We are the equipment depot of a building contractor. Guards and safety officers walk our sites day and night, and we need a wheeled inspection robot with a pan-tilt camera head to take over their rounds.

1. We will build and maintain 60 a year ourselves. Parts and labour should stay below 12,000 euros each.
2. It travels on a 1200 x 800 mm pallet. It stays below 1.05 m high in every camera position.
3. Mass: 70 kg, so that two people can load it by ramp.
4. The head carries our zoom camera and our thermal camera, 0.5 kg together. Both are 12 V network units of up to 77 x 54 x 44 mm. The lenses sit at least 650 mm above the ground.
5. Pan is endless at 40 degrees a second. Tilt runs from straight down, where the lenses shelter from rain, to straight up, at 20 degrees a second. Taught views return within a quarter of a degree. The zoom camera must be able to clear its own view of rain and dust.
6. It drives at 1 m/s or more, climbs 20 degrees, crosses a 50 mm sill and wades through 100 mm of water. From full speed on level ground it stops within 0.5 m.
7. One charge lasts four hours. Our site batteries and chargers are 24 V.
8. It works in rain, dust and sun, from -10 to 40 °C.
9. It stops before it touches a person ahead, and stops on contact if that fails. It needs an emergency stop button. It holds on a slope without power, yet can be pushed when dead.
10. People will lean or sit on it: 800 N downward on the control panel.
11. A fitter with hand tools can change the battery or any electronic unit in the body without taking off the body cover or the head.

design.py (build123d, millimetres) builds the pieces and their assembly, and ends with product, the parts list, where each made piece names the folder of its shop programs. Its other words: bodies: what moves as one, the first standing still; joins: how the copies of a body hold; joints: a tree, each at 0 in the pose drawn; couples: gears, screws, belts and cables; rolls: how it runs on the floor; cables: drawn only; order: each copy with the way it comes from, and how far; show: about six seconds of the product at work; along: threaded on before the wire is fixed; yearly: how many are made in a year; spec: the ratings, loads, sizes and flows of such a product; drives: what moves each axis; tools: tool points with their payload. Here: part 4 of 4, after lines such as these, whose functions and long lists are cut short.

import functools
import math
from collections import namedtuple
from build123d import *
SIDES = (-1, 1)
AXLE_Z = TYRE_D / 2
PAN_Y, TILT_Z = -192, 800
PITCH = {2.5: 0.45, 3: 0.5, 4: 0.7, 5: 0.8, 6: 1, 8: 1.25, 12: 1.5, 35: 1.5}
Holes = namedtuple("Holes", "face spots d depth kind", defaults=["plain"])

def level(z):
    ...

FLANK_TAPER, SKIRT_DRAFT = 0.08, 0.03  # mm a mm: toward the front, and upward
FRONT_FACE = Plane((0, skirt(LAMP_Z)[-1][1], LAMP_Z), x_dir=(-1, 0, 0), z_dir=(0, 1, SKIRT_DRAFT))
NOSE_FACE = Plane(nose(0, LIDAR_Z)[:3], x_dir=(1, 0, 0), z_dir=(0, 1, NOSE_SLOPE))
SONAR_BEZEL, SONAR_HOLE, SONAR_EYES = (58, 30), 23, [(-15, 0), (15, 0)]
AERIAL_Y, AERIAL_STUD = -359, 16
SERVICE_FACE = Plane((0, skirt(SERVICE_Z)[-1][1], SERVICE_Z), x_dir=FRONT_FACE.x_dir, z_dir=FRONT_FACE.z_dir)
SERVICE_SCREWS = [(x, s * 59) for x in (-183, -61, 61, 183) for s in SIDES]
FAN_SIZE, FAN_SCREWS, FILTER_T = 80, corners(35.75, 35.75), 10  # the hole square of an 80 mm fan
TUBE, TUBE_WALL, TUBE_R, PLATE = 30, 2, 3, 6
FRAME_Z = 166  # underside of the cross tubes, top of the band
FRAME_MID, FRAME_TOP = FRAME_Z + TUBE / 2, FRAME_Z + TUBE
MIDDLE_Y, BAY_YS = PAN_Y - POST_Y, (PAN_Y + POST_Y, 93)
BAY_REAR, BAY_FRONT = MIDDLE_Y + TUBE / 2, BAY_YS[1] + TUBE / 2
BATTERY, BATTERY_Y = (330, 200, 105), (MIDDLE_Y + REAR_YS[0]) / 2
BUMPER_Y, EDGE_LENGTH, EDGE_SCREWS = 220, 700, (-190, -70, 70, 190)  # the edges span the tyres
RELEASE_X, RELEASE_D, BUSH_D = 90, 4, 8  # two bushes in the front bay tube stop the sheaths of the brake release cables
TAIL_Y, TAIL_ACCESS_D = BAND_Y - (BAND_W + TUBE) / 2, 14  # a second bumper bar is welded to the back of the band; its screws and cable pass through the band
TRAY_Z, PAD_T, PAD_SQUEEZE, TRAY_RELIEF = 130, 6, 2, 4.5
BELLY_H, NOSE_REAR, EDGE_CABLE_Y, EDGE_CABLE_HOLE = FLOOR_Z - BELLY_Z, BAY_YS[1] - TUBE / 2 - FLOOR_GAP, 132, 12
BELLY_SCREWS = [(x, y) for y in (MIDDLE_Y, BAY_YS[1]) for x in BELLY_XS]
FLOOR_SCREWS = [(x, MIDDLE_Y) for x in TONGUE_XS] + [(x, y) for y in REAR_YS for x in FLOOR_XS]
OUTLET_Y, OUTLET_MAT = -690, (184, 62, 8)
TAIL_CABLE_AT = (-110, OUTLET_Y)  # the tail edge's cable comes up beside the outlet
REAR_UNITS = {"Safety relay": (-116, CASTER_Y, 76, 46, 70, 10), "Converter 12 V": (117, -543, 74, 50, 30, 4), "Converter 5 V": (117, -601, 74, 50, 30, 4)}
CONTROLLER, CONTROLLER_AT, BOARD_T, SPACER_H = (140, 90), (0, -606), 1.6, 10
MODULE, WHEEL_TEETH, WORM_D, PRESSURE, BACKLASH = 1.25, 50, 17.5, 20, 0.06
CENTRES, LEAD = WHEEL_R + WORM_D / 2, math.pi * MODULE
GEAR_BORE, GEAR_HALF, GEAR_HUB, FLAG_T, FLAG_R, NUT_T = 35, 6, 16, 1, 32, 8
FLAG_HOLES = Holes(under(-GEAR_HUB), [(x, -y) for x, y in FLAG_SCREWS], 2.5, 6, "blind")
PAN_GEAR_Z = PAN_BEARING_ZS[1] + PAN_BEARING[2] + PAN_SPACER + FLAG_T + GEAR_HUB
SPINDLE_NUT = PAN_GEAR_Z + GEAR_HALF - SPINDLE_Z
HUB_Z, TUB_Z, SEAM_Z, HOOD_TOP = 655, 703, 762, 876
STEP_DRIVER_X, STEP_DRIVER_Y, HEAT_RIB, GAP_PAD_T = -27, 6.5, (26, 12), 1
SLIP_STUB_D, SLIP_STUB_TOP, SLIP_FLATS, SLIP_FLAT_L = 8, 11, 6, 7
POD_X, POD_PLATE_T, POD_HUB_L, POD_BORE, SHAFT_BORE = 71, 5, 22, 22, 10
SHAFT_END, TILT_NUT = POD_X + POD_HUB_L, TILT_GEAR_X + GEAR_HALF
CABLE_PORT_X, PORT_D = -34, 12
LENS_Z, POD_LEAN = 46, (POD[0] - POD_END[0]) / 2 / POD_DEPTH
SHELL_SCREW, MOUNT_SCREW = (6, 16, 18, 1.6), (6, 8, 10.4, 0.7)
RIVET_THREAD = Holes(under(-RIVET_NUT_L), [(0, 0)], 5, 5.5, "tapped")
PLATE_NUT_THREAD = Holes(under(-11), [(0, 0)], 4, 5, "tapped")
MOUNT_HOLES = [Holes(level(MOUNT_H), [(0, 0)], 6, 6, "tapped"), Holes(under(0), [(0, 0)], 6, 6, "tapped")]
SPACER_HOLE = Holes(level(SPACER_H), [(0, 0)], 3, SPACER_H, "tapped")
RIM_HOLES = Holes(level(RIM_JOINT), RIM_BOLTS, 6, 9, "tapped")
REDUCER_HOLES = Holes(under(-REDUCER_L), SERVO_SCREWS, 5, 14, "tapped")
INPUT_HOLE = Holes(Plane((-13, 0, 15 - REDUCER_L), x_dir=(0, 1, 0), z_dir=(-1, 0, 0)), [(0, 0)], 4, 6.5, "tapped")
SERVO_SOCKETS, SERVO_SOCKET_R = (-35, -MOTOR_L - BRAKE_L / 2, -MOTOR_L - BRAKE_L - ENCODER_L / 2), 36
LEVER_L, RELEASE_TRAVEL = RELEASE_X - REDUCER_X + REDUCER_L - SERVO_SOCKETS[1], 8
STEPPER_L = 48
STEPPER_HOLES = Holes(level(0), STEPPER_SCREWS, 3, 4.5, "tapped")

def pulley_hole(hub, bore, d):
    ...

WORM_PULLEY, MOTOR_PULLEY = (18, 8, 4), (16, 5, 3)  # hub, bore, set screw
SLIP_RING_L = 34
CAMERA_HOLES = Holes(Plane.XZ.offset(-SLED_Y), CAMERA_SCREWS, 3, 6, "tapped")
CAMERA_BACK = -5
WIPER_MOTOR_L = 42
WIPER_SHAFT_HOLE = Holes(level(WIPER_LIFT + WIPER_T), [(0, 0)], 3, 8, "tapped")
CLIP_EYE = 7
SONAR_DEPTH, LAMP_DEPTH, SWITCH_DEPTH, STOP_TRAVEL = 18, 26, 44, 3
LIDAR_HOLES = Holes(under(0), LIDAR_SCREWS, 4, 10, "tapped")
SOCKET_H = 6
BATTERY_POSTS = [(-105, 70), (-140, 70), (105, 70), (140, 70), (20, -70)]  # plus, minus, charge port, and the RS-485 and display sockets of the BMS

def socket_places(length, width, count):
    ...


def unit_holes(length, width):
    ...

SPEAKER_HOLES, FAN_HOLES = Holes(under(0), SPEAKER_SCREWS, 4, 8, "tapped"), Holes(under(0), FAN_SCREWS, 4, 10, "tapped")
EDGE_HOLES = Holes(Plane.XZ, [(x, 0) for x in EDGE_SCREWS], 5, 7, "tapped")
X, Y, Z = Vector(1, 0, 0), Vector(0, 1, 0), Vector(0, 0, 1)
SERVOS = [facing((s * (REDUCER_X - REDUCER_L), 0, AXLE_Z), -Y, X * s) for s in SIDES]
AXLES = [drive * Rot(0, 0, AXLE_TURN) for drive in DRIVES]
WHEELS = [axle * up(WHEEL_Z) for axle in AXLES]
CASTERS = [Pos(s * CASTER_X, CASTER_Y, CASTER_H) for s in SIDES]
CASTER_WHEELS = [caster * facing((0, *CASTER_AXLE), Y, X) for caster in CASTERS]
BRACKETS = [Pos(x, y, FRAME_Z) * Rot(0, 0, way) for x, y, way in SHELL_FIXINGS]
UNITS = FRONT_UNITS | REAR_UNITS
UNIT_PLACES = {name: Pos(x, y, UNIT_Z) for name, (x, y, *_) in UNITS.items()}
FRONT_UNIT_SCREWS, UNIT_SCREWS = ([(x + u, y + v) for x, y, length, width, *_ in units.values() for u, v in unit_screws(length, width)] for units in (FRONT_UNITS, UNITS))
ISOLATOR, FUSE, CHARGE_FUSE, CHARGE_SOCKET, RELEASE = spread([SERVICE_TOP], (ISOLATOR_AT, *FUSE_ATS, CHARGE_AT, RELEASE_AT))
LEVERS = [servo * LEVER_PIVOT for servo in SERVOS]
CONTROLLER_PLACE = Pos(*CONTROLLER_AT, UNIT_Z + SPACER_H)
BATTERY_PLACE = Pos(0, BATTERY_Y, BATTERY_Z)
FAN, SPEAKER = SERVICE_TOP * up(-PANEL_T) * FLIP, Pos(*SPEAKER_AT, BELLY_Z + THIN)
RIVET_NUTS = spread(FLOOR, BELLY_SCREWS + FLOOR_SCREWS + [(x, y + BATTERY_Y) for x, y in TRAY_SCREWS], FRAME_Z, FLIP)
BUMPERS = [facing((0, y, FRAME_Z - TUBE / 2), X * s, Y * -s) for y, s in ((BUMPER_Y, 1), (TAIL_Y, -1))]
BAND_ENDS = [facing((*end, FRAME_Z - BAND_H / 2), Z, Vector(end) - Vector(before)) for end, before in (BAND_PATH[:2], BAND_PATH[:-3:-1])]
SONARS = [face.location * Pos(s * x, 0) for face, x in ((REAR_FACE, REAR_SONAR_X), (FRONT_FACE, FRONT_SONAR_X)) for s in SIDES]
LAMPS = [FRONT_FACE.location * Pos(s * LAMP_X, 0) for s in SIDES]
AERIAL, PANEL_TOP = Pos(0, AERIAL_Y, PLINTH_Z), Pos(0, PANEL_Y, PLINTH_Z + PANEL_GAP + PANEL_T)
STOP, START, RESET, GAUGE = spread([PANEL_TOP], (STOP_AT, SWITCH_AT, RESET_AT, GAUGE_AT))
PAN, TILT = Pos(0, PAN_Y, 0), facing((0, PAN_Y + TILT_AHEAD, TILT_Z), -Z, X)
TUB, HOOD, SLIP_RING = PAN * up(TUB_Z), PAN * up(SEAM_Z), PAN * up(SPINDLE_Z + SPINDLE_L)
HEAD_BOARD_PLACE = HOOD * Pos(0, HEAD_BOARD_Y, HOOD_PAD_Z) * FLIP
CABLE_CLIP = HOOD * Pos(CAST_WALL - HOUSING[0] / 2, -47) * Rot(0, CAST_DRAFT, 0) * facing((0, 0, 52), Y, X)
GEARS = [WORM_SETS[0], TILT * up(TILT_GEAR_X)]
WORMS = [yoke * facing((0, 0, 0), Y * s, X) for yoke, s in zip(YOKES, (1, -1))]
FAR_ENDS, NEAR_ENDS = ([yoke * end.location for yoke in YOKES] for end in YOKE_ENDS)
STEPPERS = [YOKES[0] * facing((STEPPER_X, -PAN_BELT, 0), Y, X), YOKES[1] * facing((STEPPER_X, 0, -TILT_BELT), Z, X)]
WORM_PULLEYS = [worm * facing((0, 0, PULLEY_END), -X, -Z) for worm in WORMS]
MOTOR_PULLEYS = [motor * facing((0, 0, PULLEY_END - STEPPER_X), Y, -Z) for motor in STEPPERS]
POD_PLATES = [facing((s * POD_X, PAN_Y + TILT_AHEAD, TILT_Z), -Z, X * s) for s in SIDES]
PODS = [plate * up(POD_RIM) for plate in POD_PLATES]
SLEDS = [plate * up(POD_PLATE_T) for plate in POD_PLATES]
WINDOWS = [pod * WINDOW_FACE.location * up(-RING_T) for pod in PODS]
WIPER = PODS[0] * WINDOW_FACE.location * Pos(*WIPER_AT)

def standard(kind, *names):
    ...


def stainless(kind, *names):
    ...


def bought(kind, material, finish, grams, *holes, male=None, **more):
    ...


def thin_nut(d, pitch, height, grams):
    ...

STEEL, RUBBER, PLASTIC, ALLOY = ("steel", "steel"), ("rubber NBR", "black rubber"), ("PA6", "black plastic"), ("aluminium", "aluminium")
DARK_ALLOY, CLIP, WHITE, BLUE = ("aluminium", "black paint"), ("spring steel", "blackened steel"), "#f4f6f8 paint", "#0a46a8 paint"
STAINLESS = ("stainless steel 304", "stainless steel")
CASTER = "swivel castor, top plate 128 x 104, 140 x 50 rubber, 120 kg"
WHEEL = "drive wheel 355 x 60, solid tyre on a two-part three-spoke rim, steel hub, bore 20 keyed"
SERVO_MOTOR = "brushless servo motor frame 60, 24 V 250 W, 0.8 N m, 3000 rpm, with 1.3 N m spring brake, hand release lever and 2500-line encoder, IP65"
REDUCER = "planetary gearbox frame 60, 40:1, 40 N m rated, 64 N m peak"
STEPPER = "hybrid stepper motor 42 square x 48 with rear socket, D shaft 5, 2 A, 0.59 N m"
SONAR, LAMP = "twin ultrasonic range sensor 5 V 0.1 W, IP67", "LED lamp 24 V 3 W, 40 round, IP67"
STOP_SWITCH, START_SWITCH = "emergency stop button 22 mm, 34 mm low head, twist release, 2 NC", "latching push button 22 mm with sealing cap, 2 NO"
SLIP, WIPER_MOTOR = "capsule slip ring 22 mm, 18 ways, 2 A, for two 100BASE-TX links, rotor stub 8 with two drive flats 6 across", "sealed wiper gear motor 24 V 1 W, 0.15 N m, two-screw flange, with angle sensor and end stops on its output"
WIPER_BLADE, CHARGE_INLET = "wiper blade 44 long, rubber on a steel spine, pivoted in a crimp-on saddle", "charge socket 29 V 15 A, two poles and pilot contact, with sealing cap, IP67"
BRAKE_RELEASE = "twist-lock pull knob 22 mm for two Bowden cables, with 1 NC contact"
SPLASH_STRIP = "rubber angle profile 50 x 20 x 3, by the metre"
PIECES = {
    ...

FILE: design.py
    **stainless("ISO4762 M8x12", "Caster screw"),
    **stainless("ISO4762 M8x25", "Head screw"),
    **stainless("ISO7380 M3x6", "Spacer screw", "Controller screw", "Camera screw", "Wiper screw"),
    **stainless("ISO7380 M3x8", "Head board screw"),
    **stainless("ISO7380 M3x10", "Switch screw"),
    **stainless("ISO7380 M4x8", "Vent screw"),
    **stainless("ISO7380 M4x10", "Unit screw", "Lidar screw"),
    **stainless("ISO7380 M4x16", "Panel screw"),
    **stainless("ISO7380 M4x20", "Fan screw"),
    **stainless("ISO7380 M5x8", "Well screw"),
    **stainless("ISO7380 M5x12", "Belly screw", "Floor screw", "Battery screw"),
    **stainless("ISO7089 M4", "Seam washer", "Pod washer"),
    **stainless("ISO10642 M3x8", "Window screw", "Retainer screw", "Wiper flange screw"),
    **stainless("ISO10642 M3x10", "Cartridge screw"),
    **stainless("ISO10642 M4x12", "Pod screw"),
    **standard("ISO4026 M4x5", "Worm set screw", "Input set screw"),
    **standard("ISO4026 M3x5", "Motor set screw"),
    **standard("ISO4762 M5x16", "Sleeve screw"),  # class 12.9
    **stainless("ISO2338 4x30", "Tilt dowel"),
    **stainless("ISO2338 4x55", "Pan dowel"),
    **stainless("ISO2338 6x12", "Pedestal dowel"),
    **standard("CLINCH M6", "Clinch nut", "Strap nut"),
    **standard("BEARING 6204", "Axle bearing inner", "Axle bearing outer"),
    **standard("BEARING 608", "Worm bearing inner", "Worm bearing outer"),
    **standard("ORING 46x1.5", "Window seal"),
    **standard("ORING 16x1.5", "Wiper seal"),
    **standard("ORING 25x2.5", "Pod seal"),
    "Pan bearing inner": bought("ball bearing 6907-2RS, 35 x 55 x 10", *STEEL, 28),
    "Pan bearing outer": bought("ball bearing 6907-2RS, 35 x 55 x 10", *STEEL, 46),
    "Tilt bearing inner": bought("ball bearing 6905-2RS, 25 x 42 x 9", *STEEL, 16),
    "Tilt bearing outer": bought("ball bearing 6905-2RS, 25 x 42 x 9", *STEEL, 26),
    "Axle seal": bought("rotary shaft seal 25 x 47 x 7, type A, nbr", *RUBBER, 16),
    "Pan seal": bought("rotary shaft seal 90 x 110 x 8, type A, nbr", *RUBBER, 45),
    "Tilt seal": bought("rotary shaft seal 25 x 37 x 7, type A, nbr", *RUBBER, 9),
    "Axle circlip": bought("shaft circlip DIN 471 20 x 1.2, groove 19 x 1.3", *CLIP, 1.3),
    "Housing circlip": bought("bore circlip DIN 472 47 x 1.75, groove 49.5 x 1.85", *CLIP, 6.5),
    "Hub circlip": bought("bore circlip DIN 472 55 x 2, groove 58 x 2.15", *CLIP, 10),
    "Coupling key": bought("parallel key DIN 6885 A 5 x 5 x 20", *STEEL, 3.7),
    "Motor key": bought("parallel key DIN 6885 A 5 x 5 x 20", *STEEL, 3.7),
    "Wheel key": bought("parallel key DIN 6885 A 6 x 6 x 28", *STEEL, 7.6),
    "Gear key": bought("parallel key DIN 6885 A 6 x 6 x 16", *STEEL, 4),
    "Pod key": bought("parallel key DIN 6885 A 6 x 6 x 12", *STEEL, 3),
    "Lock nut": bought("self-locking slotted round bearing nut M35 x 1.5", *STEEL, 60, Holes(level(NUT_T), [(0, 0)], GEAR_BORE, NUT_T, "tapped")),
    "Wheel washer": bought("shaft end washer 6.6 x 28 x 3", "stainless steel 304", "dark grey steel", 13),
    "Band plug": bought("ribbed tube plug 40 x 20", "LDPE", "black plastic", 5),
    "Bumper plug": bought("ribbed tube plug 30 x 30", "LDPE", "black plastic", 5),
    "Grommet": bought("rubber sleeve grommet 8 x 30 for a 4 mm cable", *RUBBER, 1.5),
    "Sheath bush": bought("ribbed nylon stop bush 8 x 30 for a 4 mm Bowden cable", *PLASTIC, 1.5),
    "Floor grommet": bought("split rubber grommet for a 12 mm hole in 1.5 sheet and a 4 mm cable", *RUBBER, 1),
    "Left splash strip": bought(SPLASH_STRIP, "rubber EPDM", "black rubber", 85),
    "Right splash strip": bought(SPLASH_STRIP, "rubber EPDM", "black rubber", 85),
    "Pedestal cove": bought("white silicone cove profile 9 x 9, by the metre", "silicone", "#f4f6f8 plastic", 18),
    "Rivet nut": bought("countersunk rivet nut M5 with a small flush head, 7 mm hole", "zinc steel", "zinc steel", 1.6, RIVET_THREAD),
    "Mount screw": bought("socket cap screw M6 x 8 with a captive serrated washer", *STAINLESS, 5, male=(6, 1, MOUNT_SCREW[1] - MOUNT_SCREW[3])),

    "Shell screw": bought("socket cap screw M6 x 16 with a captive 18 mm washer", *STAINLESS, 9, male=(6, 1, SHELL_SCREW[1] - SHELL_SCREW[3])),
    "Deck screw": bought("sealing button head screw M4 x 12 with an O-ring under its head", *STAINLESS, 1.5, male=(4, 0.7, 12)),
    "Panel spacer": bought("spacer washer 4.3 x 9 x 2", *STAINLESS, 0.8),
    "Access plug": bought("ribbed rubber blanking plug for a 12 mm hole", "rubber EPDM", "black rubber", 1.2),
    "Gap pad": bought("silicone thermal gap pad 3 W/m K, 1.5 thick, as fitted at 1", "silicone", "grey rubber", 1),
    "Panel nut": bought("flat-head rivet nut M4 for plastics, grip 1 to 6, 6 mm hole", *STAINLESS, 1.6, PLATE_NUT_THREAD),
    "Bracket bed": bought("elastic polyurethane adhesive, by the cartridge", "rubber", "black rubber", 10),
    "Thrust ring": bought("shim ring 16 x 22 x 0.5, steel, DIN 988", *STEEL, 0.7),
    "Disc spring": bought("disc spring 20 x 10.2 x 0.5 of DIN 2093 series C, 1.15 free, as fitted at 0.7", *CLIP, 0.91),
    "Tilt spring": bought("wave spring washer 36 x 41.8, 3 high, 90 N at 1.5", *CLIP, 1.4),
    "Worm wheel": bought("throated worm wheel DIN 3975, centres 40, 50:1, module 1.25, 19 N m, finished bore 35 with keyway and tapped hub", "phosphor bronze", "bronze", 330, FLAG_HOLES),
    "Port grommet": bought("bell-mouthed strain relief grommet for a 12 mm hole, bore 8", *RUBBER, 1.2),
    "Cable clip": bought("cable tie on a bonded mount 16 x 16", *PLASTIC, 1),
    "Rubber mount": bought("rubber buffer mount 25 x 20 M6, two tapped holes", *RUBBER, 22, *MOUNT_HOLES),
    "Board spacer": bought("hexagon standoff M3 x 10", "brass", "brass", 1.6, SPACER_HOLE),
    "Contact edge": bought("safety contact edge 700 long on an aluminium rail, 8k2", "rubber EPDM", "black rubber", 580, EDGE_HOLES),
    "Caster plate": bought(CASTER, "steel", "zinc steel", 430),
    "Caster fork": bought(CASTER, "steel", "black paint", 520),
    "Caster axle": bought(CASTER, "steel", "zinc steel", 85),
    "Caster hub": bought(CASTER, *ALLOY, 250),
    "Caster tread": bought(CASTER, "rubber", "#5d5552 rubber", 480),
    "Inner rim": bought(WHEEL, *DARK_ALLOY, 1150, RIM_HOLES),
    "Wheel hub": bought(WHEEL, *STEEL, 140),
    "Outer rim": bought(WHEEL, *ALLOY, 300),
    "Rim bolt": bought(WHEEL, "stainless steel 304", "chrome", 6, male=(6, 1, 8)),
    "Tyre": bought(WHEEL, "rubber", "black rubber", 2600),
    "Drive stator": bought(SERVO_MOTOR, *DARK_ALLOY, 850),
    "Drive rotor": bought(SERVO_MOTOR, *STEEL, 330),
    "Drive brake": bought(SERVO_MOTOR, *STEEL, 380),
    "Release lever": bought(SERVO_MOTOR, *STEEL, 12),
    "Drive encoder": bought(SERVO_MOTOR, *PLASTIC, 70),
    "Reducer": bought(REDUCER, *STEEL, 1000, REDUCER_HOLES),
    "Reducer input": bought(REDUCER, *STEEL, 100, INPUT_HOLE),
    "Reducer output": bought(REDUCER, *STEEL, 105),
    "Stepper": bought(STEPPER, "laminated steel", "black paint", 380, STEPPER_HOLES),
    "Stepper rotor": bought(STEPPER, *STEEL, 8),
    "Worm pulley": bought("timing pulley GT2, 40 teeth, 6 mm belt, bore 8", *ALLOY, 15, pulley_hole(*WORM_PULLEY)),
    "Motor pulley": bought("timing pulley GT2, 20 teeth, 6 mm belt, bore 5", *ALLOY, 6, pulley_hole(*MOTOR_PULLEY)),
    "Pan belt": bought("timing belt round-tooth 2 mm, 6 wide, endless, 252 long, 126 teeth", *RUBBER, 2, flexible=True),
    "Tilt belt": bought("timing belt round-tooth 2 mm, 6 wide, endless, 158 long, 79 teeth", *RUBBER, 1.2, flexible=True),
    "Home switch": bought("slotted optical switch 5 V, 3 mm slot", *PLASTIC, 3),
    "Slip ring": bought(SLIP, *PLASTIC, 26),
    "Slip ring rotor": bought(SLIP, *PLASTIC, 4),
    "Vent": bought("pressure-equalising vent M12 x 1.5, IP67", "stainless steel 304", "dark grey steel", 10, male=(12, 1.5, 7)),
    "Zoom camera": bought("network zoom camera block 1080p 30x, 12 V 5 W", *DARK_ALLOY, 280, CAMERA_HOLES),
    "Thermal camera": bought("network thermal camera core 384 x 288, 12 V 2 W", *DARK_ALLOY, 190, CAMERA_HOLES),
    "Glass window": bought("stepped coated glass window 50 x 5", "glass", "clear", 21),
    "Germanium window": bought("stepped coated germanium window 50 x 5", "germanium", "dark grey glass", 45),
    "Wiper motor": bought(WIPER_MOTOR, *STEEL, 50),
    "Wiper shaft": bought(WIPER_MOTOR, "stainless steel 303", "blackened steel", 5, WIPER_SHAFT_HOLE),
    "Wiper blade": bought(WIPER_BLADE, "rubber EPDM", "black rubber", 1.2),
    "Wiper saddle": bought(WIPER_BLADE, *STAINLESS, 1),
    "Sonar": bought(SONAR, "ABS", "black plastic", 30),
    "Sonar ring": bought(SONAR, "silicone", "#b4b8c0 plastic", 0.4),
    "Lamp": bought(LAMP, *DARK_ALLOY, 60),
    "Lamp lens": bought(LAMP, "PC", "white plastic", 3),
    "Lidar": bought("3D lidar 12 V 7 W with two field outputs, IP67", *DARK_ALLOY, 480, LIDAR_HOLES),
    "Aerial": bought("combined 4G, Wi-Fi and satellite aerial with receiver 5 V 0.5 W, three leads, M16 stud", "ASA", "silver paint", 90, male=(AERIAL_STUD, 1.5, 14)),
    "Aerial nut": thin_nut(AERIAL_STUD, 1.5, 5, 12),
    "Stop switch": bought(STOP_SWITCH, "PA6", "#f0a818 plastic", 40, male=(22, 1.5, 13)),
    "Stop button": bought(STOP_SWITCH, "PA6", "#d42030 plastic", 10),
    "Start switch": bought(START_SWITCH, *PLASTIC, 35, male=(22, 1.5, 13)),
    "Start cap": bought(START_SWITCH, "silicone", "light grey plastic", 4),
    "Reset button": bought("push button 12 mm, green, 1 NO, IP67", "PA6", "green plastic", 6, male=(12, 1, 13)),
    "Switch nut": thin_nut(22, 1.5, 4, 8),
    "Reset nut": thin_nut(12, 1, 4, 4),
    "Socket nut": thin_nut(24, 1.5, 4, 9),
    "Battery gauge": bought("state-of-charge display for the BMS, 24 V 0.1 W, LCD, IP65", "ABS", "white plastic", 40),
    "Isolator": bought("battery isolator switch 24 V 100 A", "PA6", "red plastic", 70, male=(24, 1.5, 13)),
    "Charge socket": bought(CHARGE_INLET, *PLASTIC, 45, male=(24, 1.5, 13)),
    "Charge cap": bought(CHARGE_INLET, "rubber EPDM", "black rubber", 6),
    "Brake release": bought(BRAKE_RELEASE, *PLASTIC, 40, male=(22, 1.5, 13)),
    "Release knob": bought(BRAKE_RELEASE, "PA6", "yellow plastic", 20),
    "Battery": bought("flat LiFePO4 battery 24 V 45 Ah, 330 x 200 x 105, with protection board (BMS), thermistor, coulomb counter, isolated RS-485 port and display port, sealed case IP65", "ABS", "dark grey plastic", 11000),
    "Fan": bought("fan 80 x 80 x 25, 24 V 2 W, 60 m3/h, IP55", *PLASTIC, 85, FAN_HOLES),
    "Speaker": bought("weatherproof speaker 60 mm, 8 ohm 3 W", *PLASTIC, 90, SPEAKER_HOLES),
    "Air filter": bought("louvred air inlet with filter mat, for the 80 mm hole square", *PLASTIC, 28),
    "Outlet filter": bought("polyester filter mat G3, 8 thick, cut from the roll", "felt", "grey felt", 3),
    "Computer": bought("fanless industrial computer 12 V 35 W with two RS-485 ports", *ALLOY, 1100, unit_holes(*UNITS["Computer"][2:4])),
    "Servo driver": bought("servo driver 24 V, 15 A rated, 30 A peak, CAN, with brake output and quick-stop input", *DARK_ALLOY, 380, unit_holes(*UNITS["Left driver"][2:4])),
    "Router": bought("4G and Wi-Fi router 12 V 5 W with a three-port switch and two aerial sockets", "steel", "dark grey paint", 210, unit_holes(*UNITS["Router"][2:4])),
    "Inertial unit": bought("inertial sensor unit 5 V 0.3 W", "aluminium", "orange paint", 50, unit_holes(*UNITS["Inertial unit"][2:4])),
    "Fuse": bought("fuse 40 A in a sealed panel holder", *PLASTIC, 45, male=(22, 1.5, 13)),
    "Charge fuse": bought("fuse 15 A in a sealed panel holder", *PLASTIC, 45, male=(22, 1.5, 13)),
    "Main relay": bought("power relay 24 V 80 A with 30 s off-delay", *PLASTIC, 120, unit_holes(*UNITS["Main relay"][2:4])),
    "Contactor": bought("two-pole DC contactor 24 V 80 A", *PLASTIC, 350, unit_holes(*UNITS["Contactor"][2:4])),
    "Safety relay": bought("two-channel safety relay 24 V 2 W with two edge inputs and field inputs, instant and delayed contacts of 6 A", "PA6", "yellow plastic", 220, unit_holes(*UNITS["Safety relay"][2:4])),
    "Converter 12 V": bought("DC converter 24 V to 12 V, 8 A", *ALLOY, 220, unit_holes(*UNITS["Converter 12 V"][2:4])),
    "Converter 5 V": bought("DC converter 24 V to 5 V, 5 A", *ALLOY, 200, unit_holes(*UNITS["Converter 5 V"][2:4])),
    "Bus bar": bought("two-pole fused distribution block 24 V 100 A", *PLASTIC, 160, unit_holes(*UNITS["Bus bar"][2:4])),
}
for name in ("Pan spindle", "Tilt shaft"):
    start = (SPINDLE_NUT if name == "Pan spindle" else TILT_NUT) + 0.5
    PIECES[name]["threads"] = [{"male": True, "d": GEAR_BORE, "pitch": PITCH[GEAR_BORE], "from": [0, 0, start], "to": [0, 0, start + NUT_T + 1.5]}]


def nth(k, *names, each=1):
    """The k-th set of copies of each piece, counted from 0."""
    return [f"{name}-{k * each + n + 1}" for name in names for n in range(each)]


def one(*names):
    return nth(0, *names)


def every(count, *names):
    return nth(0, *names, each=count)


# ---- Bodies and joints
HANDS = ("left", "right")
WHEEL_PARTS = [nth(k, "Inner rim", "Wheel hub", "Outer rim", "Tyre") + nth(k, "Rim bolt", each=3) for k in (0, 1)]
BODIES = {
    "frame": [],
    "head": one("Tub", "Hood", "Pan hub", "Pan outer spacer", "Hub circlip", "Vent", "Slip ring rotor", "Slip ring fork", "Pan belt", "Tilt belt", "Housing gasket", "Head board", "Gap pad", "Cable clip", "Tilt spring")
    + every(2, "Pan bearing outer", "Worm yoke", "Bearing retainer", "Switch plate", "Home switch", "Pan yoke screw", "Tilt yoke screw", "Stepper", "Motor angle", "Tilt cartridge", "Tilt bearing outer", "Tilt seal")
    + every(2, "Pan dowel", "Tilt dowel", "Thrust ring", "Disc spring", "Fork screw")
    + every(4, "Hub screw", "Worm bearing outer", "Switch screw", "Angle screw", "Seam screw", "Seam washer", "Head board screw") + every(8, "Retainer screw", "Stepper screw", "Cartridge screw"),
    "pods": one("Tilt shaft", "Camera pod", "Thermal pod", "Zoom camera", "Thermal camera", "Glass window", "Germanium window", "Wiper motor", "Wiper seal", "Port grommet")
    + nth(1, "Worm wheel", "Gear key", "Home flag", "Lock nut") + nth(1, "Flag screw", each=2)
    + every(2, "Tilt bearing inner", "Pod key", "Pod flange", "Pod seal", "Pod clamp screw", "Pod plate", "Camera sled", "Pod gasket", "Window seal", "Window ring", "Wiper flange screw")
    + every(4, "Sled screw", "Camera screw") + every(8, "Flange screw", "Pod screw", "Pod washer", "Window screw"),
    "wiper": one("Wiper shaft", "Wiper arm", "Wiper saddle", "Wiper blade", "Wiper screw"),
    "release knob": one("Release knob"),
    "stop button": one("Stop button"),
}


def hinge(name, on, place, moves=None, axis=None, **more):
    return {"name": name, "type": "hinge", "on": on, "moves": moves or name, "at": list(place.position), "axis": list(axis or place.z_axis.direction), **more}


JOINTS = [hinge("pan", "frame", TUB, "head"), hinge("tilt", "head", TILT, "pods", range=[0, 180]), hinge("wiper", "pods", WIPER, range=[-70, 0]),
          {"name": "stop button", "type": "slide", "on": "frame", "moves": "stop button", "at": list(STOP.position), "axis": [0, 0, -1], "range": [0, STOP_TRAVEL], "holds_by": one("Stop switch", "Stop button")},
          {"name": "release knob", "type": "slide", "on": "frame", "moves": "release knob", "at": list(RELEASE.position), "axis": list(SERVICE_FACE.z_dir), "range": [0, RELEASE_TRAVEL], "holds_by": one("Brake release", "Release knob")}]
COUPLES, MOTORS = [], [{"joint": "wiper", "by": one("Wiper motor", "Wiper shaft"), "rated": 0.15, "peak": 0.3, "speed": 120}]
for k, hand in enumerate(HANDS):
    BODIES[f"{hand} wheel"] = WHEEL_PARTS[k] + nth(k, "Axle", "Axle inner spacer", "Axle circlip", "Coupling sleeve", "Wheel key", "Reducer output", "Wheel washer", "Wheel screw") + nth(k, "Axle bearing inner", "Coupling key", each=2) + nth(k, "Sleeve screw", each=4)
    BODIES[f"{hand} rotor"] = nth(k, "Drive rotor", "Motor key", "Reducer input", "Input set screw")
    BODIES[f"{hand} swivel"] = nth(k, "Caster fork", "Caster axle")
    BODIES[f"{hand} caster"] = nth(k, "Caster hub", "Caster tread")
    JOINTS += [hinge(f"{hand} wheel", "frame", WHEELS[k], axis=X), hinge(f"{hand} rotor", "frame", SERVOS[k], axis=X), hinge(f"{hand} swivel", "frame", CASTERS[k]), hinge(f"{hand} caster", f"{hand} swivel", CASTER_WHEELS[k])]
    COUPLES.append({"follows": f"{hand} rotor", "drive": f"{hand} wheel", "ratio": 40, "between": nth(k, "Reducer input", "Reducer output"), "unit": True})
    MOTORS.append({"joint": f"{hand} wheel", "by": nth(k, "Drive stator", "Drive rotor"), "rated": 30, "peak": 60, "speed": 450, "brake": True})
    BODIES[f"{hand} release"] = nth(k, "Release lever")
    JOINTS.append(hinge(f"{hand} release", "frame", LEVERS[k], range=[-math.degrees(RELEASE_TRAVEL / LEVER_L), 0]))
    COUPLES.append({"follows": f"{hand} release", "drive": "release knob", "ratio": -math.degrees(1 / LEVER_L), "cable": True})
# Microstepped at 1.4 A rms (2 A peak) a stepper gives 0.42 N m: through belt and worm that is 16 N m at a friction of 0.1, and 11 at 0.17
for k, (axis, way, speed) in enumerate((("pan", -1, 45), ("tilt", 1, 22))):
    BODIES[f"{axis} worm"] = nth(k, "Worm", "Worm pulley", "Worm set screw") + nth(k, "Worm bearing inner", each=2)
    BODIES[f"{axis} rotor"] = nth(k, "Stepper rotor", "Motor pulley", "Motor set screw")
    JOINTS += [hinge(f"{axis} worm", "head", WORMS[k]), hinge(f"{axis} rotor", "head", STEPPERS[k])]
    COUPLES += [{"follows": f"{axis} worm", "drive": axis, "ratio": way * WHEEL_TEETH, "between": nth(k, "Worm", "Worm wheel")},
                {"follows": f"{axis} rotor", "drive": f"{axis} worm", "between": nth(k, "Motor pulley", "Worm pulley"), "belt": f"{axis.title()} belt-1"}]
    MOTORS.append({"joint": axis, "by": nth(k, "Stepper", "Stepper rotor"), "rated": 5, "peak": 10, "speed": speed})

# ---- Joins: MIG fillets on the frame and pedestal, methacrylate on the arches, polyurethane on the brackets, silicone on the cove
# Screws in tapped holes go in with threadlocker, which also seals them; the metal flanges of the head take flange sealant; neither is a join
# Lip seals, ribbed plugs and bushes, clinch nuts, dowels and the sleeve and port grommets bring their own oversize and are drawn at the size of their holes
WELDS = {
    "Middle tube-1": every(2, "Rail", "Side plate", "Tower post") + one("Base band"),
    "Rear tube-1": every(2, "Rail", "Caster pad") + one("Base band"),
    "Rear tube-2": every(2, "Caster pad") + one("Base band"),
    "Bay tube-1": every(2, "Side plate") + nth(1, "Tower post", each=2),
    "Bay tube-2": every(2, "Side plate", "Bumper arm"),
    "Bumper bar-1": every(2, "Bumper arm"),
    "Base band-1": every(6, "Shell tab") + ["Bumper bar-2"],
    "Bumper arm-1": nth(6, "Shell tab"),
    "Bumper arm-2": nth(7, "Shell tab"),
    "Tower plate-1": every(4, "Tower post"),
    "Deck bearer-1": ["Tower post-1", "Tower post-4"],
    "Deck bearer-2": ["Tower post-2", "Tower post-3"],
    "Panel seat-1": every(2, "Deck bearer"),
    "Pedestal half-1": one("Pedestal foot", "Pedestal flange") + ["Pedestal half-2"],
    "Pedestal half-2": one("Pedestal foot", "Pedestal flange"),
}
PRESSED = {"Base band-1": every(2, "Band plug"), "Bumper bar-1": every(2, "Bumper plug") + one("Grommet"), "Bumper bar-2": nth(1, "Bumper plug", each=2) + nth(1, "Grommet"), "Bay tube-2": every(2, "Sheath bush"), "Pan base-1": one("Pan seal"), "Pan hub-1": every(2, "Pan bearing outer")}
PRESSED |= {f"Shell bracket-{k + 1}": nth(k, "Clinch nut") for k in range(len(BRACKETS))}
PRESSED |= {"Battery strap-1": every(2, "Strap nut")}
for k, seat in enumerate(("Belly plate-1", "Bay tube-2", "Rear tube-1", "Rear tube-2")):
    PRESSED[seat] = PRESSED.get(seat, []) + nth(k, "Access plug", each=2)
PRESSED |= {"Tub-1": every(2, "Pan dowel"), "Hood-1": every(2, "Tilt dowel"), "Tower plate-1": every(2, "Pedestal dowel"), "Pedestal flange-1": nth(1, "Pedestal dowel", each=2), "Tilt shaft-1": one("Port grommet") + every(2, "Tilt bearing inner")}
for k in (0, 1):
    PRESSED |= {f"Axle-{k + 1}": nth(k, "Axle bearing inner", each=2), f"Bearing housing-{k + 1}": nth(k, "Axle seal"), f"Worm-{k + 1}": nth(k, "Worm bearing inner", each=2), f"Tilt cartridge-{k + 1}": nth(k, "Tilt seal")}
BONDED = {"Shell-1": one("Left arch", "Right arch", "Nose guard") + every(8, "Bracket bed") + every(4, "Sonar") + every(2, "Lamp"),
          "Well wall-1": one("Left splash strip"), "Well wall-2": one("Right splash strip"), "Tower plate-1": one("Deck seal"), "Battery tray-1": one("Battery pad"),
          "Rear floor-1": one("Outlet filter"), "Hood-1": one("Cable clip", "Gap pad"), "Pedestal cove-1": every(2, "Pedestal half")} | {f"Shell bracket-{k + 1}": nth(k, "Bracket bed") for k in range(len(BRACKETS))}
CLAMPED = {"Tilt shaft-1": every(2, "Pod flange")} | {shaft: nth(k, "Coupling sleeve") for k in (0, 1) for shaft in nth(k, "Axle", "Reducer output")}
CRIMPED = {"Shell-1": every(len(SERVICE_SCREWS), "Panel nut"), "Wiper arm-1": one("Wiper saddle")}
SNAPPED = {"Control plate-1": one("Battery gauge"), "Belly plate-1": one("Floor grommet"), "Rear floor-1": nth(1, "Floor grommet"), "Pan hub-1": one("Hub circlip")} | {f"{seat}-{k + 1}": nth(k, clip) for k in (0, 1) for seat, clip in (("Axle", "Axle circlip"), ("Bearing housing", "Housing circlip"))}
NUT_SEATS = 3 * ["Middle tube-1"] + 3 * ["Bay tube-2"] + 2 * ["Middle tube-1"] + 4 * ["Rear tube-1"] + 4 * ["Rear tube-2"] + 2 * ["Rail-1"] + 2 * ["Rail-2"]
JOINS = [[a, b, how] for how, table in (("weld", WELDS), ("press", PRESSED), ("glue", BONDED), ("snap", SNAPPED), ("clamp", CLAMPED), ("crimp", CRIMPED)) for b, others in table.items() for a in others]
JOINS += [[f"Rivet nut-{k}", tube, "crimp"] for k, tube in enumerate(NUT_SEATS, 1)]


# ---- Order of assembly
def put(copies, way=None, travel=40, **more):
    return {"put": [copies] if isinstance(copies, str) else copies, **({"from": list(way), "travel": travel} if way is not None else {}), **more}


def path(copies, *moves):
    return put(copies, path=[list(move) for move in moves])


def group(name, *steps):
    return {"group": name, "steps": list(steps)}


def axes(place):
    return place.x_axis.direction, place.y_axis.direction, place.z_axis.direction


def bearing(name, k):
    return nth(k, f"{name} bearing inner", f"{name} bearing outer")


def drive_steps(k):
    key, pinch, out = axes(AXLES[k])
    hand = HANDS[k]
    return [group(f"{hand} axle", put(nth(k, "Axle")), put(bearing("Axle", 2 * k + 1), -out, 70), put(nth(k, "Axle inner spacer", "Axle outer spacer"), -out, 60), put(bearing("Axle", 2 * k), -out, 45),
                  put(nth(k, "Axle circlip"), -out), put(nth(2 * k, "Coupling key"), key), put(nth(k, "Coupling sleeve"), -out)),
            group(f"{hand} reducer", put(nth(k, "Reducer", "Reducer input", "Reducer output")), put(nth(2 * k + 1, "Coupling key"), key)),
            group(f"{hand} motor", put(nth(k, "Drive stator", "Drive rotor", "Drive brake", "Release lever", "Drive encoder")), put(nth(k, "Motor key"), -Y)),
            group(f"{hand} drive", put(nth(k, "Bearing housing")), put(f"@{hand} axle", out, 110), put(nth(k, "Housing circlip"), out, 50), put(nth(k, "Axle seal"), out, 50), put(nth(k, "Wheel key"), key),
                  put(f"@{hand} reducer", -out), put(nth(k, "Reducer screw", each=4), -out, 100), put(nth(k, "Sleeve screw", each=4), pinch, 55),
                  put(f"@{hand} motor", -out), put(nth(k, "Servo screw", each=4), -out, 130), put(nth(k, "Input set screw"), Y)),
            put(f"@{hand} drive", out, 270), put(nth(k, "Housing screw", each=6), out, 100), put(nth(k, "Well wall"), Z, 100), put(nth(k, "Well screw", each=3), out, 20),
            path(f"{hand.title()} splash strip-1", out, Z * 40)]


def worm_set_steps(k, name):
    """Both bearings are pressed on by their inner rings while the bare worm stands on the anvil; the three then slide into the yoke as one."""
    along, hub = axes(WORMS[k])[2], -axes(GEARS[k])[2]
    return [group(f"{name} worm shaft", put(nth(k, "Worm")), put(bearing("Worm", 2 * k + 1), along), put(bearing("Worm", 2 * k), -along)),
            group(f"{name} worm", put(nth(k, "Worm yoke")), put(f"@{name} worm shaft", along, 80), put(nth(k, "Bearing retainer"), along), put(nth(k, "Retainer screw", each=2), along),
                  put(nth(k, "Thrust ring"), -along), put(nth(k, "Disc spring"), -along), put(nth(k, "Switch plate"), -along), put(nth(2 + k, "Retainer screw", each=2), -along),
                  put(nth(k, "Worm pulley"), along), put(nth(k, "Worm set screw"), axes(WORM_PULLEYS[k])[0]), put(nth(k, "Home switch"), -along), put(nth(k, "Switch screw", each=2), -along)),
            group(f"{name} motor", put(nth(k, "Stepper", "Stepper rotor")), put(nth(k, "Motor angle"), along), put(nth(k, "Stepper screw", each=4), along),
                  put(nth(k, "Motor pulley"), along), put(nth(k, "Motor set screw"), axes(MOTOR_PULLEYS[k])[0])),
            group(f"{name} wheel", put(nth(k, "Worm wheel")), put(nth(k, "Home flag"), hub), put(nth(k, "Flag screw", each=2), hub))]


def pod_steps(k, pod, camera_name, window):
    _, across, out = axes(PODS[k])
    sight, hand = axes(WINDOWS[k])[2], HANDS[k]
    wiper = [put("Wiper seal-1", sight), put(one("Wiper motor", "Wiper shaft"), sight, 50), put(every(2, "Wiper flange screw"), sight),
             group("wiper", put("Wiper arm-1"), put(one("Wiper saddle", "Wiper blade"), -axes(WIPER)[0])), put("@wiper", sight), put("Wiper screw-1", sight)]
    return [group(f"{hand} cartridge", put(nth(k, "Tilt cartridge")), put(nth(k, "Tilt seal"), out)),
            group(f"{hand} camera", put(nth(k, "Camera sled")), put(camera_name, across), put(nth(k, "Camera screw", each=2), -across)),
            group(f"{hand} pod plate", put(nth(k, "Pod plate")), put(nth(k, "Pod flange"), out), put(nth(k, "Flange screw", each=4), out)),
            group(f"{hand} pod", put(pod), put(nth(k, "Window seal"), sight), put(window, sight), put(nth(k, "Window ring"), sight), put(nth(k, "Window screw", each=4), sight), *(wiper if k == 0 else []))]


def pod_fitting_steps(k):
    out, hand = X * SIDES[k], HANDS[k]
    return [put(nth(k, "Pod seal"), out), put(nth(k, "Pod key"), -Z), put(f"@{hand} pod plate", out), put(nth(k, "Pod clamp screw"), axes(POD_PLATES[k])[1], 25), put(f"@{hand} camera", out), put(nth(k, "Sled screw", each=2), out, 80),
            put(nth(k, "Pod gasket"), out, 80), put(nth(k, "Pod washer", each=4), out), put(f"@{hand} pod", out, 90), put(nth(k, "Pod screw", each=4), -out, 20)]


ORDER = [
    put("Middle tube-1"), put(every(2, "Rail"), Z), put("Rear tube-1", Z), put(every(2, "Caster pad"), Z), put("Rear tube-2", Z), put(every(2, "Side plate"), Y), put(every(2, "Bay tube"), Z, 80),
    put("Base band-1", -Z, 60), put(every(2, "Bumper arm"), -Z), put("Bumper bar-1", Y), put("Bumper bar-2", -Y), put(every(8, "Shell tab"), -Z), put(every(4, "Tower post"), Z), put("Tower plate-1", Z),
    *[put(nth(k, "Deck bearer"), X * SIDES[k]) for k in (0, 1)], put("Panel seat-1", Z),
    *[put(nth(k, "Band plug"), axes(BAND_ENDS[k])[2]) for k in (0, 1)], *[put(nth(k, "Bumper plug"), X * s) for k, s in enumerate((-1, 1, 1, -1))],
    put("Grommet-1", -Y), put(every(2, "Sheath bush"), Y), put("Contact edge-1", Y), put(every(4, "Edge screw"), -Y),
    put("Grommet-2", Y, 60), put("Contact edge-2", -Y), put(nth(1, "Edge screw", each=4), Y, 60),
    put(every(len(RIVET_NUTS), "Rivet nut"), -Z),
    put("Rear floor-1", -Z, 90), put(every(len(FLOOR_SCREWS), "Floor screw"), -Z), put("Outlet filter-1", Z), put("Floor grommet-2", Z),
    *[put(nth(k, "Caster plate", "Caster fork", "Caster axle", "Caster hub", "Caster tread"), -Z, 60) for k in (0, 1)],
    *[path(nth(k, "Caster screw", each=2), -Z * 55, Y * 200 * SIDES[k % 2]) for k in range(4)],
    *drive_steps(0), *drive_steps(1),
    group("belly", put("Belly plate-1"), put("Floor grommet-1", Z), put("Speaker-1", Z), put(every(4, "Vent screw"), -Z)),
    put("@belly", -Z, 60), put(every(len(BELLY_SCREWS), "Belly screw"), -Z, 60),
    *[put(copies, X * SIDES[k], 60) for k in (0, 1) for copies in (WHEEL_PARTS[k], nth(k, "Wheel washer"), nth(k, "Wheel screw"))],
    group("front tray", put("Front tray-1"), put(one("Computer", "Router", "Inertial unit", "Main relay", "Bus bar", "Contactor") + every(2, "Servo driver"), Z), put(every(len(FRONT_UNIT_SCREWS), "Unit screw"), -Z),
          put(nth(0, "Rubber mount", each=4), -Z), put(nth(0, "Tray screw", each=4), Z)),
    group("rear tray", put("Rear tray-1"), put(one(*REAR_UNITS), Z), put(every(len(UNIT_SCREWS), "Unit screw")[len(FRONT_UNIT_SCREWS):], -Z), put(nth(1, "Rubber mount", each=4), -Z), put(nth(1, "Tray screw", each=4), Z),
          put(every(4, "Board spacer"), Z), put(every(4, "Spacer screw"), -Z), put("Controller board-1", Z), put(every(4, "Controller screw"), Z)),
    path("@rear tray", Z * 3, Y * 185, -Z * 190, X * 540),
    group("strap", put("Battery strap-1"), put(every(2, "Strap nut"), Z)), put("@strap", Z), put(every(2, "Strap screw"), -Z, 45),
    group("battery", put("Battery tray-1"), put("Battery pad-1", Z), put("Battery-1", Z)), path("@battery", -Z * (TRAY_Z - 2), X * 540), put(every(4, "Battery screw"), -Z, 50),
    *[group(f"bracket {k + 1}", put(nth(k, "Shell bracket")), put(nth(k, "Clinch nut"), Z), put(nth(k, "Bracket bed"), axes(place)[0])) for k, place in enumerate(BRACKETS)],
    group("control plate", put("Control plate-1"), put(one("Stop switch", "Stop button"), Z, 60), put(one("Start switch", "Start cap"), Z, 60), put("Reset button-1", Z),
          put(every(2, "Switch nut") + one("Reset nut"), -Z, 60), put("Battery gauge-1", Z)),
    group("shell", put("Shell-1"), *[path(f"{hand.title()} arch-1", X * -s / 2, (s * 1.5, 0, -70), (-s * 44 * FLANK_TAPER, 44, 0), X * s * 90) for hand, s in zip(HANDS, SIDES)],
          *[put(f"@bracket {k + 1}", -Z, 50) for k in range(len(BRACKETS))], put("Nose guard-1", Y),
          *[put(nth(k, "Sonar") + nth(k, "Sonar ring", each=2), axes(place)[2]) for k, place in enumerate(SONARS)], *[put(nth(k, "Lamp", "Lamp lens"), FRONT_FACE.z_dir) for k in (0, 1)],
          put("Lidar-1", NOSE_FACE.z_dir), put(every(4, "Lidar screw"), -NOSE_FACE.z_dir), put("Aerial-1", Z), put("Aerial nut-1", -Z),
          put(every(len(SERVICE_SCREWS), "Panel nut"), SERVICE_FACE.z_dir)),
    put(every(2, "Pedestal dowel"), Z), put("Deck seal-1", Z), put("@shell", Z, 420),
    put("Panel gasket-1", Z), put(every(4, "Panel spacer"), Z), put("@control plate", Z, 60), put(every(4, "Deck screw"), Z), put(every(8, "Shell screw"), -Z, 55),
    path("@front tray", Z * 13, Y * 330), put(every(8, "Mount screw"), -Z, 90), put(every(8, "Access plug"), -Z),
    group("service plate", put("Service plate-1"), *[put(one(*names), SERVICE_FACE.z_dir, 60) for names in (("Isolator", "Fuse", "Charge fuse"), ("Charge socket", "Charge cap"), ("Brake release", "Release knob"), ("Air filter",))],
          put(every(2, "Socket nut") + every(5, "Switch nut")[2:] + one("Fan"), -SERVICE_FACE.z_dir, 60), put(every(4, "Fan screw"), SERVICE_FACE.z_dir)),
    *[put(copies, SERVICE_FACE.z_dir, 60) for copies in ("Service gasket-1", "@service plate", every(len(SERVICE_SCREWS), "Panel screw"))],
    group("pedestal", put("Pedestal foot-1"), put("Pedestal half-1", Z), put("Pedestal half-2", Y), put("Pedestal flange-1", Z), put(nth(1, "Pedestal dowel", each=2), Z), put("Pedestal cove-1", -Z)),
    put("@pedestal", Z), put(every(4, "Pedestal screw"), Z, 100),
    *worm_set_steps(0, "pan"), *worm_set_steps(1, "tilt"),
    *pod_steps(0, "Camera pod-1", "Zoom camera-1", "Glass window-1"), *pod_steps(1, "Thermal pod-1", "Thermal camera-1", "Germanium window-1"),
    group("hood", put("Hood-1"), put("Gap pad-1", -Z, 110), put("Head board-1", -Z, 110), put(every(4, "Head board screw"), -Z, 120), path("Cable clip-1", X * 5, -Z * 70),
          put(every(2, "Tilt dowel"), X), path("@tilt worm", -X * 8, -Z * 110), put(every(2, "Tilt yoke screw"), X),
          put("@tilt motor", -Z, 110), put("Tilt belt-1", in_place="wound"), put(nth(1, "Angle screw", each=2), -Z, 120),
          put("@tilt wheel", -Z, 80), group("tilt shaft", put("Tilt shaft-1"), put("Gear key-2", -Z), put("Port grommet-1", -Y)), put("@tilt shaft", -X, 170), put("Lock nut-2", X, 80),
          *[put(bearing("Tilt", k), X * SIDES[k], 50) for k in (0, 1)], put("Tilt spring-1", -X, 50),
          *[step for k in (0, 1) for step in (put(f"@{HANDS[k]} cartridge", X * SIDES[k], 50), put(nth(k, "Cartridge screw", each=4), X * SIDES[k]))], *pod_fitting_steps(0), *pod_fitting_steps(1)),
    group("head", put("Pan hub-1"), put(bearing("Pan", 1), -Z, 60), put(one("Pan inner spacer", "Pan outer spacer"), -Z, 50), put(bearing("Pan", 0), -Z), put("Hub circlip-1", -Z),
          put("Tub-1", Z), put(every(4, "Hub screw"), Z, 80), put("Vent-1", -Y), put("Pan spindle-1", -Z, 110), put("Pan inner spacer-2", Z, 70),
          path("Gear key-1", X * 8, Z * 50), put("@pan wheel", Z, 50), put("Lock nut-1", Z), put(one("Slip ring", "Slip ring rotor"), Z), put(every(2, "Slip ring screw"), Z),
          path("@pan worm", Y * 23, Z * 60), put(every(2, "Pan dowel"), Z, 60), put(every(2, "Pan yoke screw"), Z, 60), put("@pan motor", Z, 60), put("Pan belt-1", in_place="wound"), put(every(2, "Angle screw"), Z, 60),
          put("Slip ring fork-1", Z), put(every(2, "Fork screw"), Z),
          put("Housing gasket-1", Z), put(every(4, "Seam washer"), Z), put("@hood", Z, 70), put(every(4, "Seam screw"), -Z, 75),
          group("pan base", put("Pan base-1"), put("Pan seal-1", Z)), put("@pan base", -Z, 70), put(every(4, "Spindle screw"), -Z)),
    put("@head", Z), put(every(4, "Head screw"), Z, 27),  # jogged 45 degrees each way, the head leaves two screws at a time open from above
]


# ---- Cables
def cable(d, colour, points, bodies=("frame",)):
    """A cable along a polyline, with a bend of 3.5 diameters at each corner; bodies names what carries each point, and its last one the rest."""
    points = [Vector(p) for p in points]
    ways = [(b - a).normalized() for a, b in zip(points, points[1:])]
    through = [[bodies[0], list(points[0]), list(ways[0])]]
    for k, (p, before, after) in enumerate(zip(points[1:], ways, ways[1:]), 1):
        reach, body = 3.5 * d * math.tan(math.radians(before.get_angle(after)) / 2), bodies[min(k, len(bodies) - 1)]
        through += [[body, list(p - before * reach), list(before)], [body, list(p + after * reach), list(after)]]
    return {"d": d, "finish": f"{colour} rubber", "through": through + [[bodies[-1], list(points[-1]), list(ways[-1])]]}


def on(place, *points):
    return [(place * Pos(*p)).position for p in points]


# The plugs of the two boards, in the boards' coordinates
CONTROLLER_PLUGS = {name: (17 * (k % 7 - 3), 37 if k < 7 else -37) for k, name in enumerate(("head", "computer", "drives", "sonar 3", "sonar 4", "lamp 1", "lamp 2", "24 V", "5 V", "relay", "start", "sonar 1", "sonar 2", "fan"))}
HEAD_PLUGS = {"slip ring": (0, 18), "pan motor": (STEP_DRIVER_X, 18), "tilt home": (27, 18), "tilt motor": (STEP_DRIVER_X, -18), "pan home": (-15.5, -18), "zoom": (-2, -18), "thermal": (16, -18), "wiper": (31, -18)}


def socket(name, k=0):
    if name in CONTROLLER_PLUGS:
        return on(CONTROLLER_PLACE, (*CONTROLLER_PLUGS[name], BOARD_T))
    if name == "Battery":
        return on(BATTERY_PLACE, (*BATTERY_POSTS[k], BATTERY[2] + SOCKET_H))
    length, width, height, count = UNITS[name][2:]
    return on(UNIT_PLACES[name], (*socket_places(length, width, count)[k], height + SOCKET_H))


def lead(d, colour, start, end, z, *via):
    """A cable that rises or drops from both of its ends to the height z, and runs level between them."""
    start, end = [Vector(p) for p in start], [Vector(p) for p in end]
    return cable(d, colour, start + [(x, y, z) for x, y in ((start[-1].X, start[-1].Y), *via, (end[-1].X, end[-1].Y))] + end[::-1])


def lane(x):
    """Forward past the battery, over a rail."""
    return (x, BATTERY_Y - 90), (x, BATTERY_Y + 110)


def behind(place, depth, run=0):
    return on(place, (0, 0, -depth)) + (on(place, (0, 0, -depth - run)) if run else [])


def servo_tail(k, n):
    x = on(SERVOS[k], (0, 0, SERVO_SOCKETS[n]))[0].X
    return [(x, -SERVO_SOCKET_R, AXLE_Z), (x, -60, AXLE_Z), (x, -105, FRAME_Z - 10), (x, PAN_Y, FRAME_Z - 10)]


def head_plug(name, z):
    plug = on(HEAD_BOARD_PLACE, (*HEAD_PLUGS[name], BOARD_T))[0]
    return [plug, Vector(plug.X, plug.Y, z)]

def pod_cable(d, plug, k, shift, end):
    """From the head board through the clip, down a free loop that is long enough for the whole tilt, in at the shaft's grommet and out at its end."""
    loop = on(CABLE_CLIP, (shift, 24, CLIP_EYE), (shift, -56, CLIP_EYE))
    way = on(TILT, (TILT_Z - loop[1].Z, -36 - shift, CABLE_PORT_X), (shift, -36 - shift, CABLE_PORT_X), (shift, 0, CABLE_PORT_X), (shift, 0, SIDES[k] * (SHAFT_END + 6)))
    return cable(d, "grey", head_plug(plug, loop[0].Z) + loop + way + end, 5 * ("head",) + ("pods",))


def terminal(place, x=0):
    """Out of the back of a unit on the service plate."""
    return on(place, (x, 0, -SWITCH_DEPTH), (x, 0, -SWITCH_DEPTH - 26))


def release_cable(k):
    x, back = SIDES[k] * RELEASE_X, BAY_FRONT + 18
    tip, knob = on(LEVERS[k], (LEVER_L, -3, 0)), terminal(RELEASE, -SIDES[k] * 2.5)
    return cable(RELEASE_D, "black", tip + [(x, back, AXLE_Z), (x, back, 316), (knob[1].X, knob[1].Y, 316)] + knob[::-1], (f"{HANDS[k]} release", *4 * ("frame",), "release knob"))


def camera_tail():
    z = SHAFT_END + 6 - POD_X - POD_PLATE_T
    return (-35, 0, z), (-35, 0, LENS_Z), (CAMERA_BACK, 0, LENS_Z)


# Rails: 24 V from the battery through the 40 A fuse, the isolator and the main relay to the bus bar; 24 V drive rail behind the contactor, 2 x 15 A (2 x 30 A peak);
#   24 V 3 A from the bus bar to the safety relay, which feeds the contactor's coil and, by an instant contact and the slip ring, the head's motor rail (24 V 2 A: pan, tilt, wiper);
#   12 V 8 A from its converter to computer (which feeds lidar, satellite receiver, inertial unit and speaker) and router; 5 V 5 A from its converter through the controller board to the sonars;
#   24 V 2 A from the controller board through the slip ring to the head board, which makes 12 V for the cameras and 5 V for its logic.
# One pole of the latching start switch holds the main relay in; the other tells the controller, so that the computer shuts down within the relay's off-delay.
# Stop button (2 NC), both contact edges, the lidar's near field, the charge socket's pilot, the brake release's contact and the reset button go to the safety relay. It cuts the head's motors
#   and starts the drivers' quick stop at once (3 m/s2: 0.39 m from top speed, tail down); 0.6 s later it drops the contactor and the brakes close.
# Both contact edges span the tyres, and both of the lidar's fields are 900 wide. The far one, 0.8 m ahead of the front edge, holds the speed to 0.15 m/s,
#   and the near one, 0.3 m ahead, stops the robot before it touches. The edge backs them up: of its 20 of give it takes 5 to switch, and 7 + 4 for 47 ms of delay and the stop.
# The controller holds the speed to 0.15 m/s in reverse too, for the tail edge, and on slopes over 10 degrees, where it also sets the quick stop to 2 m/s2.
# The BMS counts the charge in and out. It tells the computer the state of charge, cell voltages and temperature by RS-485, so that the robot turns home in time, and shows it on the gauge.
# Each wheel motor, brake and encoder has its own cable to its servo driver; the drivers hang on the controller board's CAN.
# Fan, lamps and sonars go to the controller board; both steppers, both home switches, cameras, wiper motor and its angle sensor go to the head board.
# Each camera has its own link through the slip ring to a port of the router; two coaxial leads join the router to the aerial.
# The charge socket reaches the battery's own charge port, which is dead until a charger answers, through the 15 A fuse. The cable to each load is sheathed and has its own return core.
# The cables are loomed and tied to trays and posts; those to shell, service plate, battery, belly plate and head have a plug and a service loop. They are drawn singly and taut
CABLES = [
    lead(7, "red", socket("Battery", 0), terminal(FUSE, -5), 348, (-105, -110)),
    lead(7, "red", terminal(FUSE, 5), terminal(ISOLATOR, 5), 340),
    lead(7, "red", terminal(ISOLATOR, -5), socket("Main relay", 0), 310),
    lead(7, "red", socket("Main relay", 2), socket("Bus bar", 0), 298, (-53, 36)),
    lead(7, "black", socket("Battery", 1), socket("Bus bar", 1), 358, (-140, -110)),
    lead(4, "grey", socket("Battery", 3), socket("Computer", 7), 342, (140, -110)),
    lead(3, "grey", socket("Battery", 4), behind(GAUGE, 20), 445),
    lead(7, "orange", socket("Battery", 2), terminal(CHARGE_FUSE, -5), 356, (105, -110)),
    cable(5, "orange", terminal(CHARGE_FUSE, 5) + terminal(CHARGE_SOCKET, 5)[::-1]),
    lead(3, "grey", on(START, (5, 0, -SWITCH_DEPTH)), socket("Main relay", 1), 420, (-136, -300)),
    lead(3, "black", socket("Main relay", 1), socket("Bus bar", 2), 320),
    lead(4, "red", socket("Bus bar", 3), socket("Safety relay", 5), 328, (-186, -110), *lane(-186)[::-1]),
    lead(4, "red", socket("Safety relay", 9), on(SLIP_RING, (-5, -4, -SLIP_RING_L)), 400, (-110, PAN_Y - 4)),
    lead(4, "yellow", socket("Safety relay", 6), socket("Left driver", 5), 338, *lane(-160)),
    lead(4, "yellow", socket("Left driver", 5), socket("Right driver", 5), 278),
    lead(4, "yellow", behind(NOSE_FACE.location * Pos(-4.5, 0), 12, 30), socket("Safety relay", 8), 390, (-120, -110)),
    lead(3, "yellow", terminal(RELEASE, -8), terminal(CHARGE_SOCKET), 330),
    lead(3, "yellow", terminal(CHARGE_SOCKET), socket("Safety relay", 7), 372, (-135, -90)),
    *[release_cable(k) for k in (0, 1)],
    lead(10, "red", socket("Bus bar", 8), socket("Contactor", 3), 338),
    lead(8, "orange", socket("Contactor", 0), socket("Left driver", 0), 320),
    lead(8, "orange", socket("Contactor", 1), socket("Right driver", 4), 320),
    lead(4, "yellow", socket("Contactor", 2), socket("Safety relay", 0), 366, (-175, -90), *lane(-175)[::-1]),
    lead(5, "red", socket("Bus bar", 7), socket("Converter 12 V", 3), 348, (176, -110), *lane(176)[::-1]),
    lead(4, "red", socket("Bus bar", 6), socket("Converter 5 V", 2), 348, (168, -110), *lane(168)[::-1]),
    lead(4, "red", socket("Bus bar", 5), socket("24 V"), 348, (160, -110), *lane(160)[::-1]),
    lead(4, "red", socket("Converter 5 V", 0), socket("5 V"), 276),
    lead(4, "yellow", socket("Safety relay", 4), socket("relay"), 316),
    lead(5, "red", socket("Converter 12 V", 0), socket("Computer", 0), 336, (89, -100)),
    lead(4, "red", socket("Converter 12 V", 1), socket("Router", 0), 326, (97, -108)),
    *[lead(d, colour, servo_tail(k, n), socket(f"{hand.title()} driver", 1 + n if k == 0 else 3 - n), 292 + 9 * n, (SIDES[k] * (160 - 15 * n), PAN_Y))
      for k, hand in enumerate(HANDS) for n, (d, colour) in enumerate(((7, "orange"), (4, "black"), (5, "green")))],
    lead(4, "grey", socket("drives"), socket("Right driver", 0), 322, *lane(186)),
    lead(4, "grey", socket("Right driver", 0), socket("Left driver", 4), 285),
    lead(4, "grey", socket("computer"), socket("Computer", 6), 330, *lane(192), (105, -110)),
    lead(5, "blue", socket("Computer", 4), socket("Router", 2), 305),
    lead(4, "grey", socket("Computer", 5), socket("Inertial unit"), 298),
    lead(5, "blue", behind(NOSE_FACE.location, 12, 30), socket("Computer", 3), 380),
    lead(4, "black", behind(AERIAL, 14), socket("Computer", 2), 470, (-21, MIDDLE_Y - 40)),
    lead(3, "black", on(SPEAKER, (0, 18, 16), (0, 130, 16), (215, 130, 16)), socket("Computer", 1), 312),
    *[lead(4, "blue", socket("Router", port), on(SLIP_RING, (s * 4, 4, -SLIP_RING_L)), 420) for s, port in zip(SIDES, (1, 3))],
    *[lead(3, "black", behind(AERIAL * Pos(4, s * 3), 14), socket("Router", port), 474 + 3 * s, (30, MIDDLE_Y - 40)) for s, port in zip(SIDES, (4, 5))],
    lead(5, "black", socket("head"), on(SLIP_RING, (0, -4, -SLIP_RING_L)), 410, (120, PAN_Y - 4)),
    lead(3, "black", on(FAN, (0, -FAN_SIZE / 2, 20)), socket("fan"), 382, (130, -110)),
    lead(4, "yellow", behind(STOP, SWITCH_DEPTH), socket("Safety relay", 3), 450),
    lead(3, "yellow", behind(RESET, 24), socket("Safety relay", 2), 460),
    lead(4, "yellow", on(BUMPERS[0], (0, 0, -TUBE / 2), (0, 0, BUMPER_Y - EDGE_CABLE_Y)) + [(x, EDGE_CABLE_Y, FRAME_TOP) for x in (0, -200)], socket("Safety relay", 1), 362, (-212, 20), *lane(-212)[::-1]),
    lead(4, "yellow", on(BUMPERS[1], (0, 0, -TUBE / 2), (0, 0, OUTLET_Y - TAIL_Y)) + [(*TAIL_CABLE_AT, FRAME_Z - TUBE / 2)], socket("Safety relay", 1), 322),
    lead(3, "grey", behind(START, SWITCH_DEPTH), socket("start"), 440),
    *[lead(3, colour, behind(GAUGE * Pos(s * 6, 0), 20), socket("Bus bar", way), 412 + 3 * s, (-90, -290), (-90, -110)) for s, colour, way in zip(SIDES, ("red", "black"), (4, 2))],
    *[lead(4, "grey", behind(SONARS[k] * Pos(*SONAR_EYES[0]), SONAR_DEPTH, 25), socket(f"sonar {k + 1}"), 352 - 20 * k) for k in (0, 1)],
    *[lead(4, "grey", behind(SONARS[k] * Pos(*SONAR_EYES[0]), SONAR_DEPTH, 25), socket(f"sonar {k + 1}"), 300 + 5 * k, (198, 20), *lane(204)[::-1]) for k in (2, 3)],
    *[lead(4, "black", behind(LAMPS[k], LAMP_DEPTH, 22), socket(f"lamp {k + 1}"), 285 + 6 * k, (204, 10), *lane(212)[::-1]) for k in (0, 1)],
    cable(4, "black", head_plug("slip ring", SEAM_Z + 16) + on(SLIP_RING, (0, 0, 25), (0, 0, SLIP_STUB_TOP)), ("head",)),
    cable(3, "red", head_plug("pan motor", PAN_GEAR_Z) + on(STEPPERS[0], (0, 0, -STEPPER_L - 25), (0, 0, -STEPPER_L - 4)), ("head",)),
    cable(3, "red", head_plug("tilt motor", TILT_Z + CENTRES) + on(STEPPERS[1], (0, 0, -STEPPER_L - 18), (0, 0, -STEPPER_L - 4)), ("head",)),
    cable(2, "grey", head_plug("pan home", SEAM_Z + 6) + on(FAR_ENDS[0], (-CENTRES, PAN_GEAR_Z - SEAM_Z - 6, 5), (-CENTRES, -9, 5)), ("head",)),
    cable(2, "grey", head_plug("tilt home", TILT_Z) + on(FAR_ENDS[1], (-CENTRES, 0.5, 25), (-CENTRES, 0.5, 8)), ("head",)),
    pod_cable(2.6, "zoom", 0, -2.7, on(SLEDS[0], *camera_tail())),
    pod_cable(2.6, "thermal", 1, 0, on(SLEDS[1], *camera_tail())),
    pod_cable(2.6, "wiper", 0, 2.7, behind(WIPER, WIPER_MOTOR_L, 25)[::-1]),
]

product = {
    "name": "Wheeled inspection robot with pan-tilt camera",
    "yearly": 60,
    "pieces": PIECES,
    "bodies": BODIES,
    "joins": JOINS,
    "joints": JOINTS,
    "couples": COUPLES,
    "drives": MOTORS,
    "rolls": {"along": [0, 1, 0], "wheels": [[f"{hand} {joint}", f"{tyre}-{k + 1}"] for joint, tyre in (("wheel", "Tyre"), ("caster", "Caster tread")) for k, hand in enumerate(HANDS)]},  # it also steers, by the difference of its wheel speeds
    "tools": [{"on": "Camera pod-1", "at": list(WINDOWS[0].position), "payload_kg": 0.5}],
    "cables": CABLES,
    "order": ORDER,
    "show": [{"move": {"tilt": 90}, "seconds": 1.2}, {"move": {"roll": 600, "pan": 60}, "seconds": 1.8}, {"move": {"pan": -160, "tilt": 125, "wiper": -70}, "seconds": 1.8},
             {"move": {"tilt": 80, "wiper": 0, "left swivel": 180, "right swivel": -180}, "seconds": 1}, {"move": {"roll": 0, "pan": 0, "tilt": 0}, "seconds": 1.8}],
    "spec": {"grams": 70000, "volts": 24, "loads": [{"joint": motor["joint"], "newton_metres": motor["peak"]} for motor in MOTORS] + [{"on": "Control plate-1", "newtons": 800, "way": [0, 0, -1]}]},
}
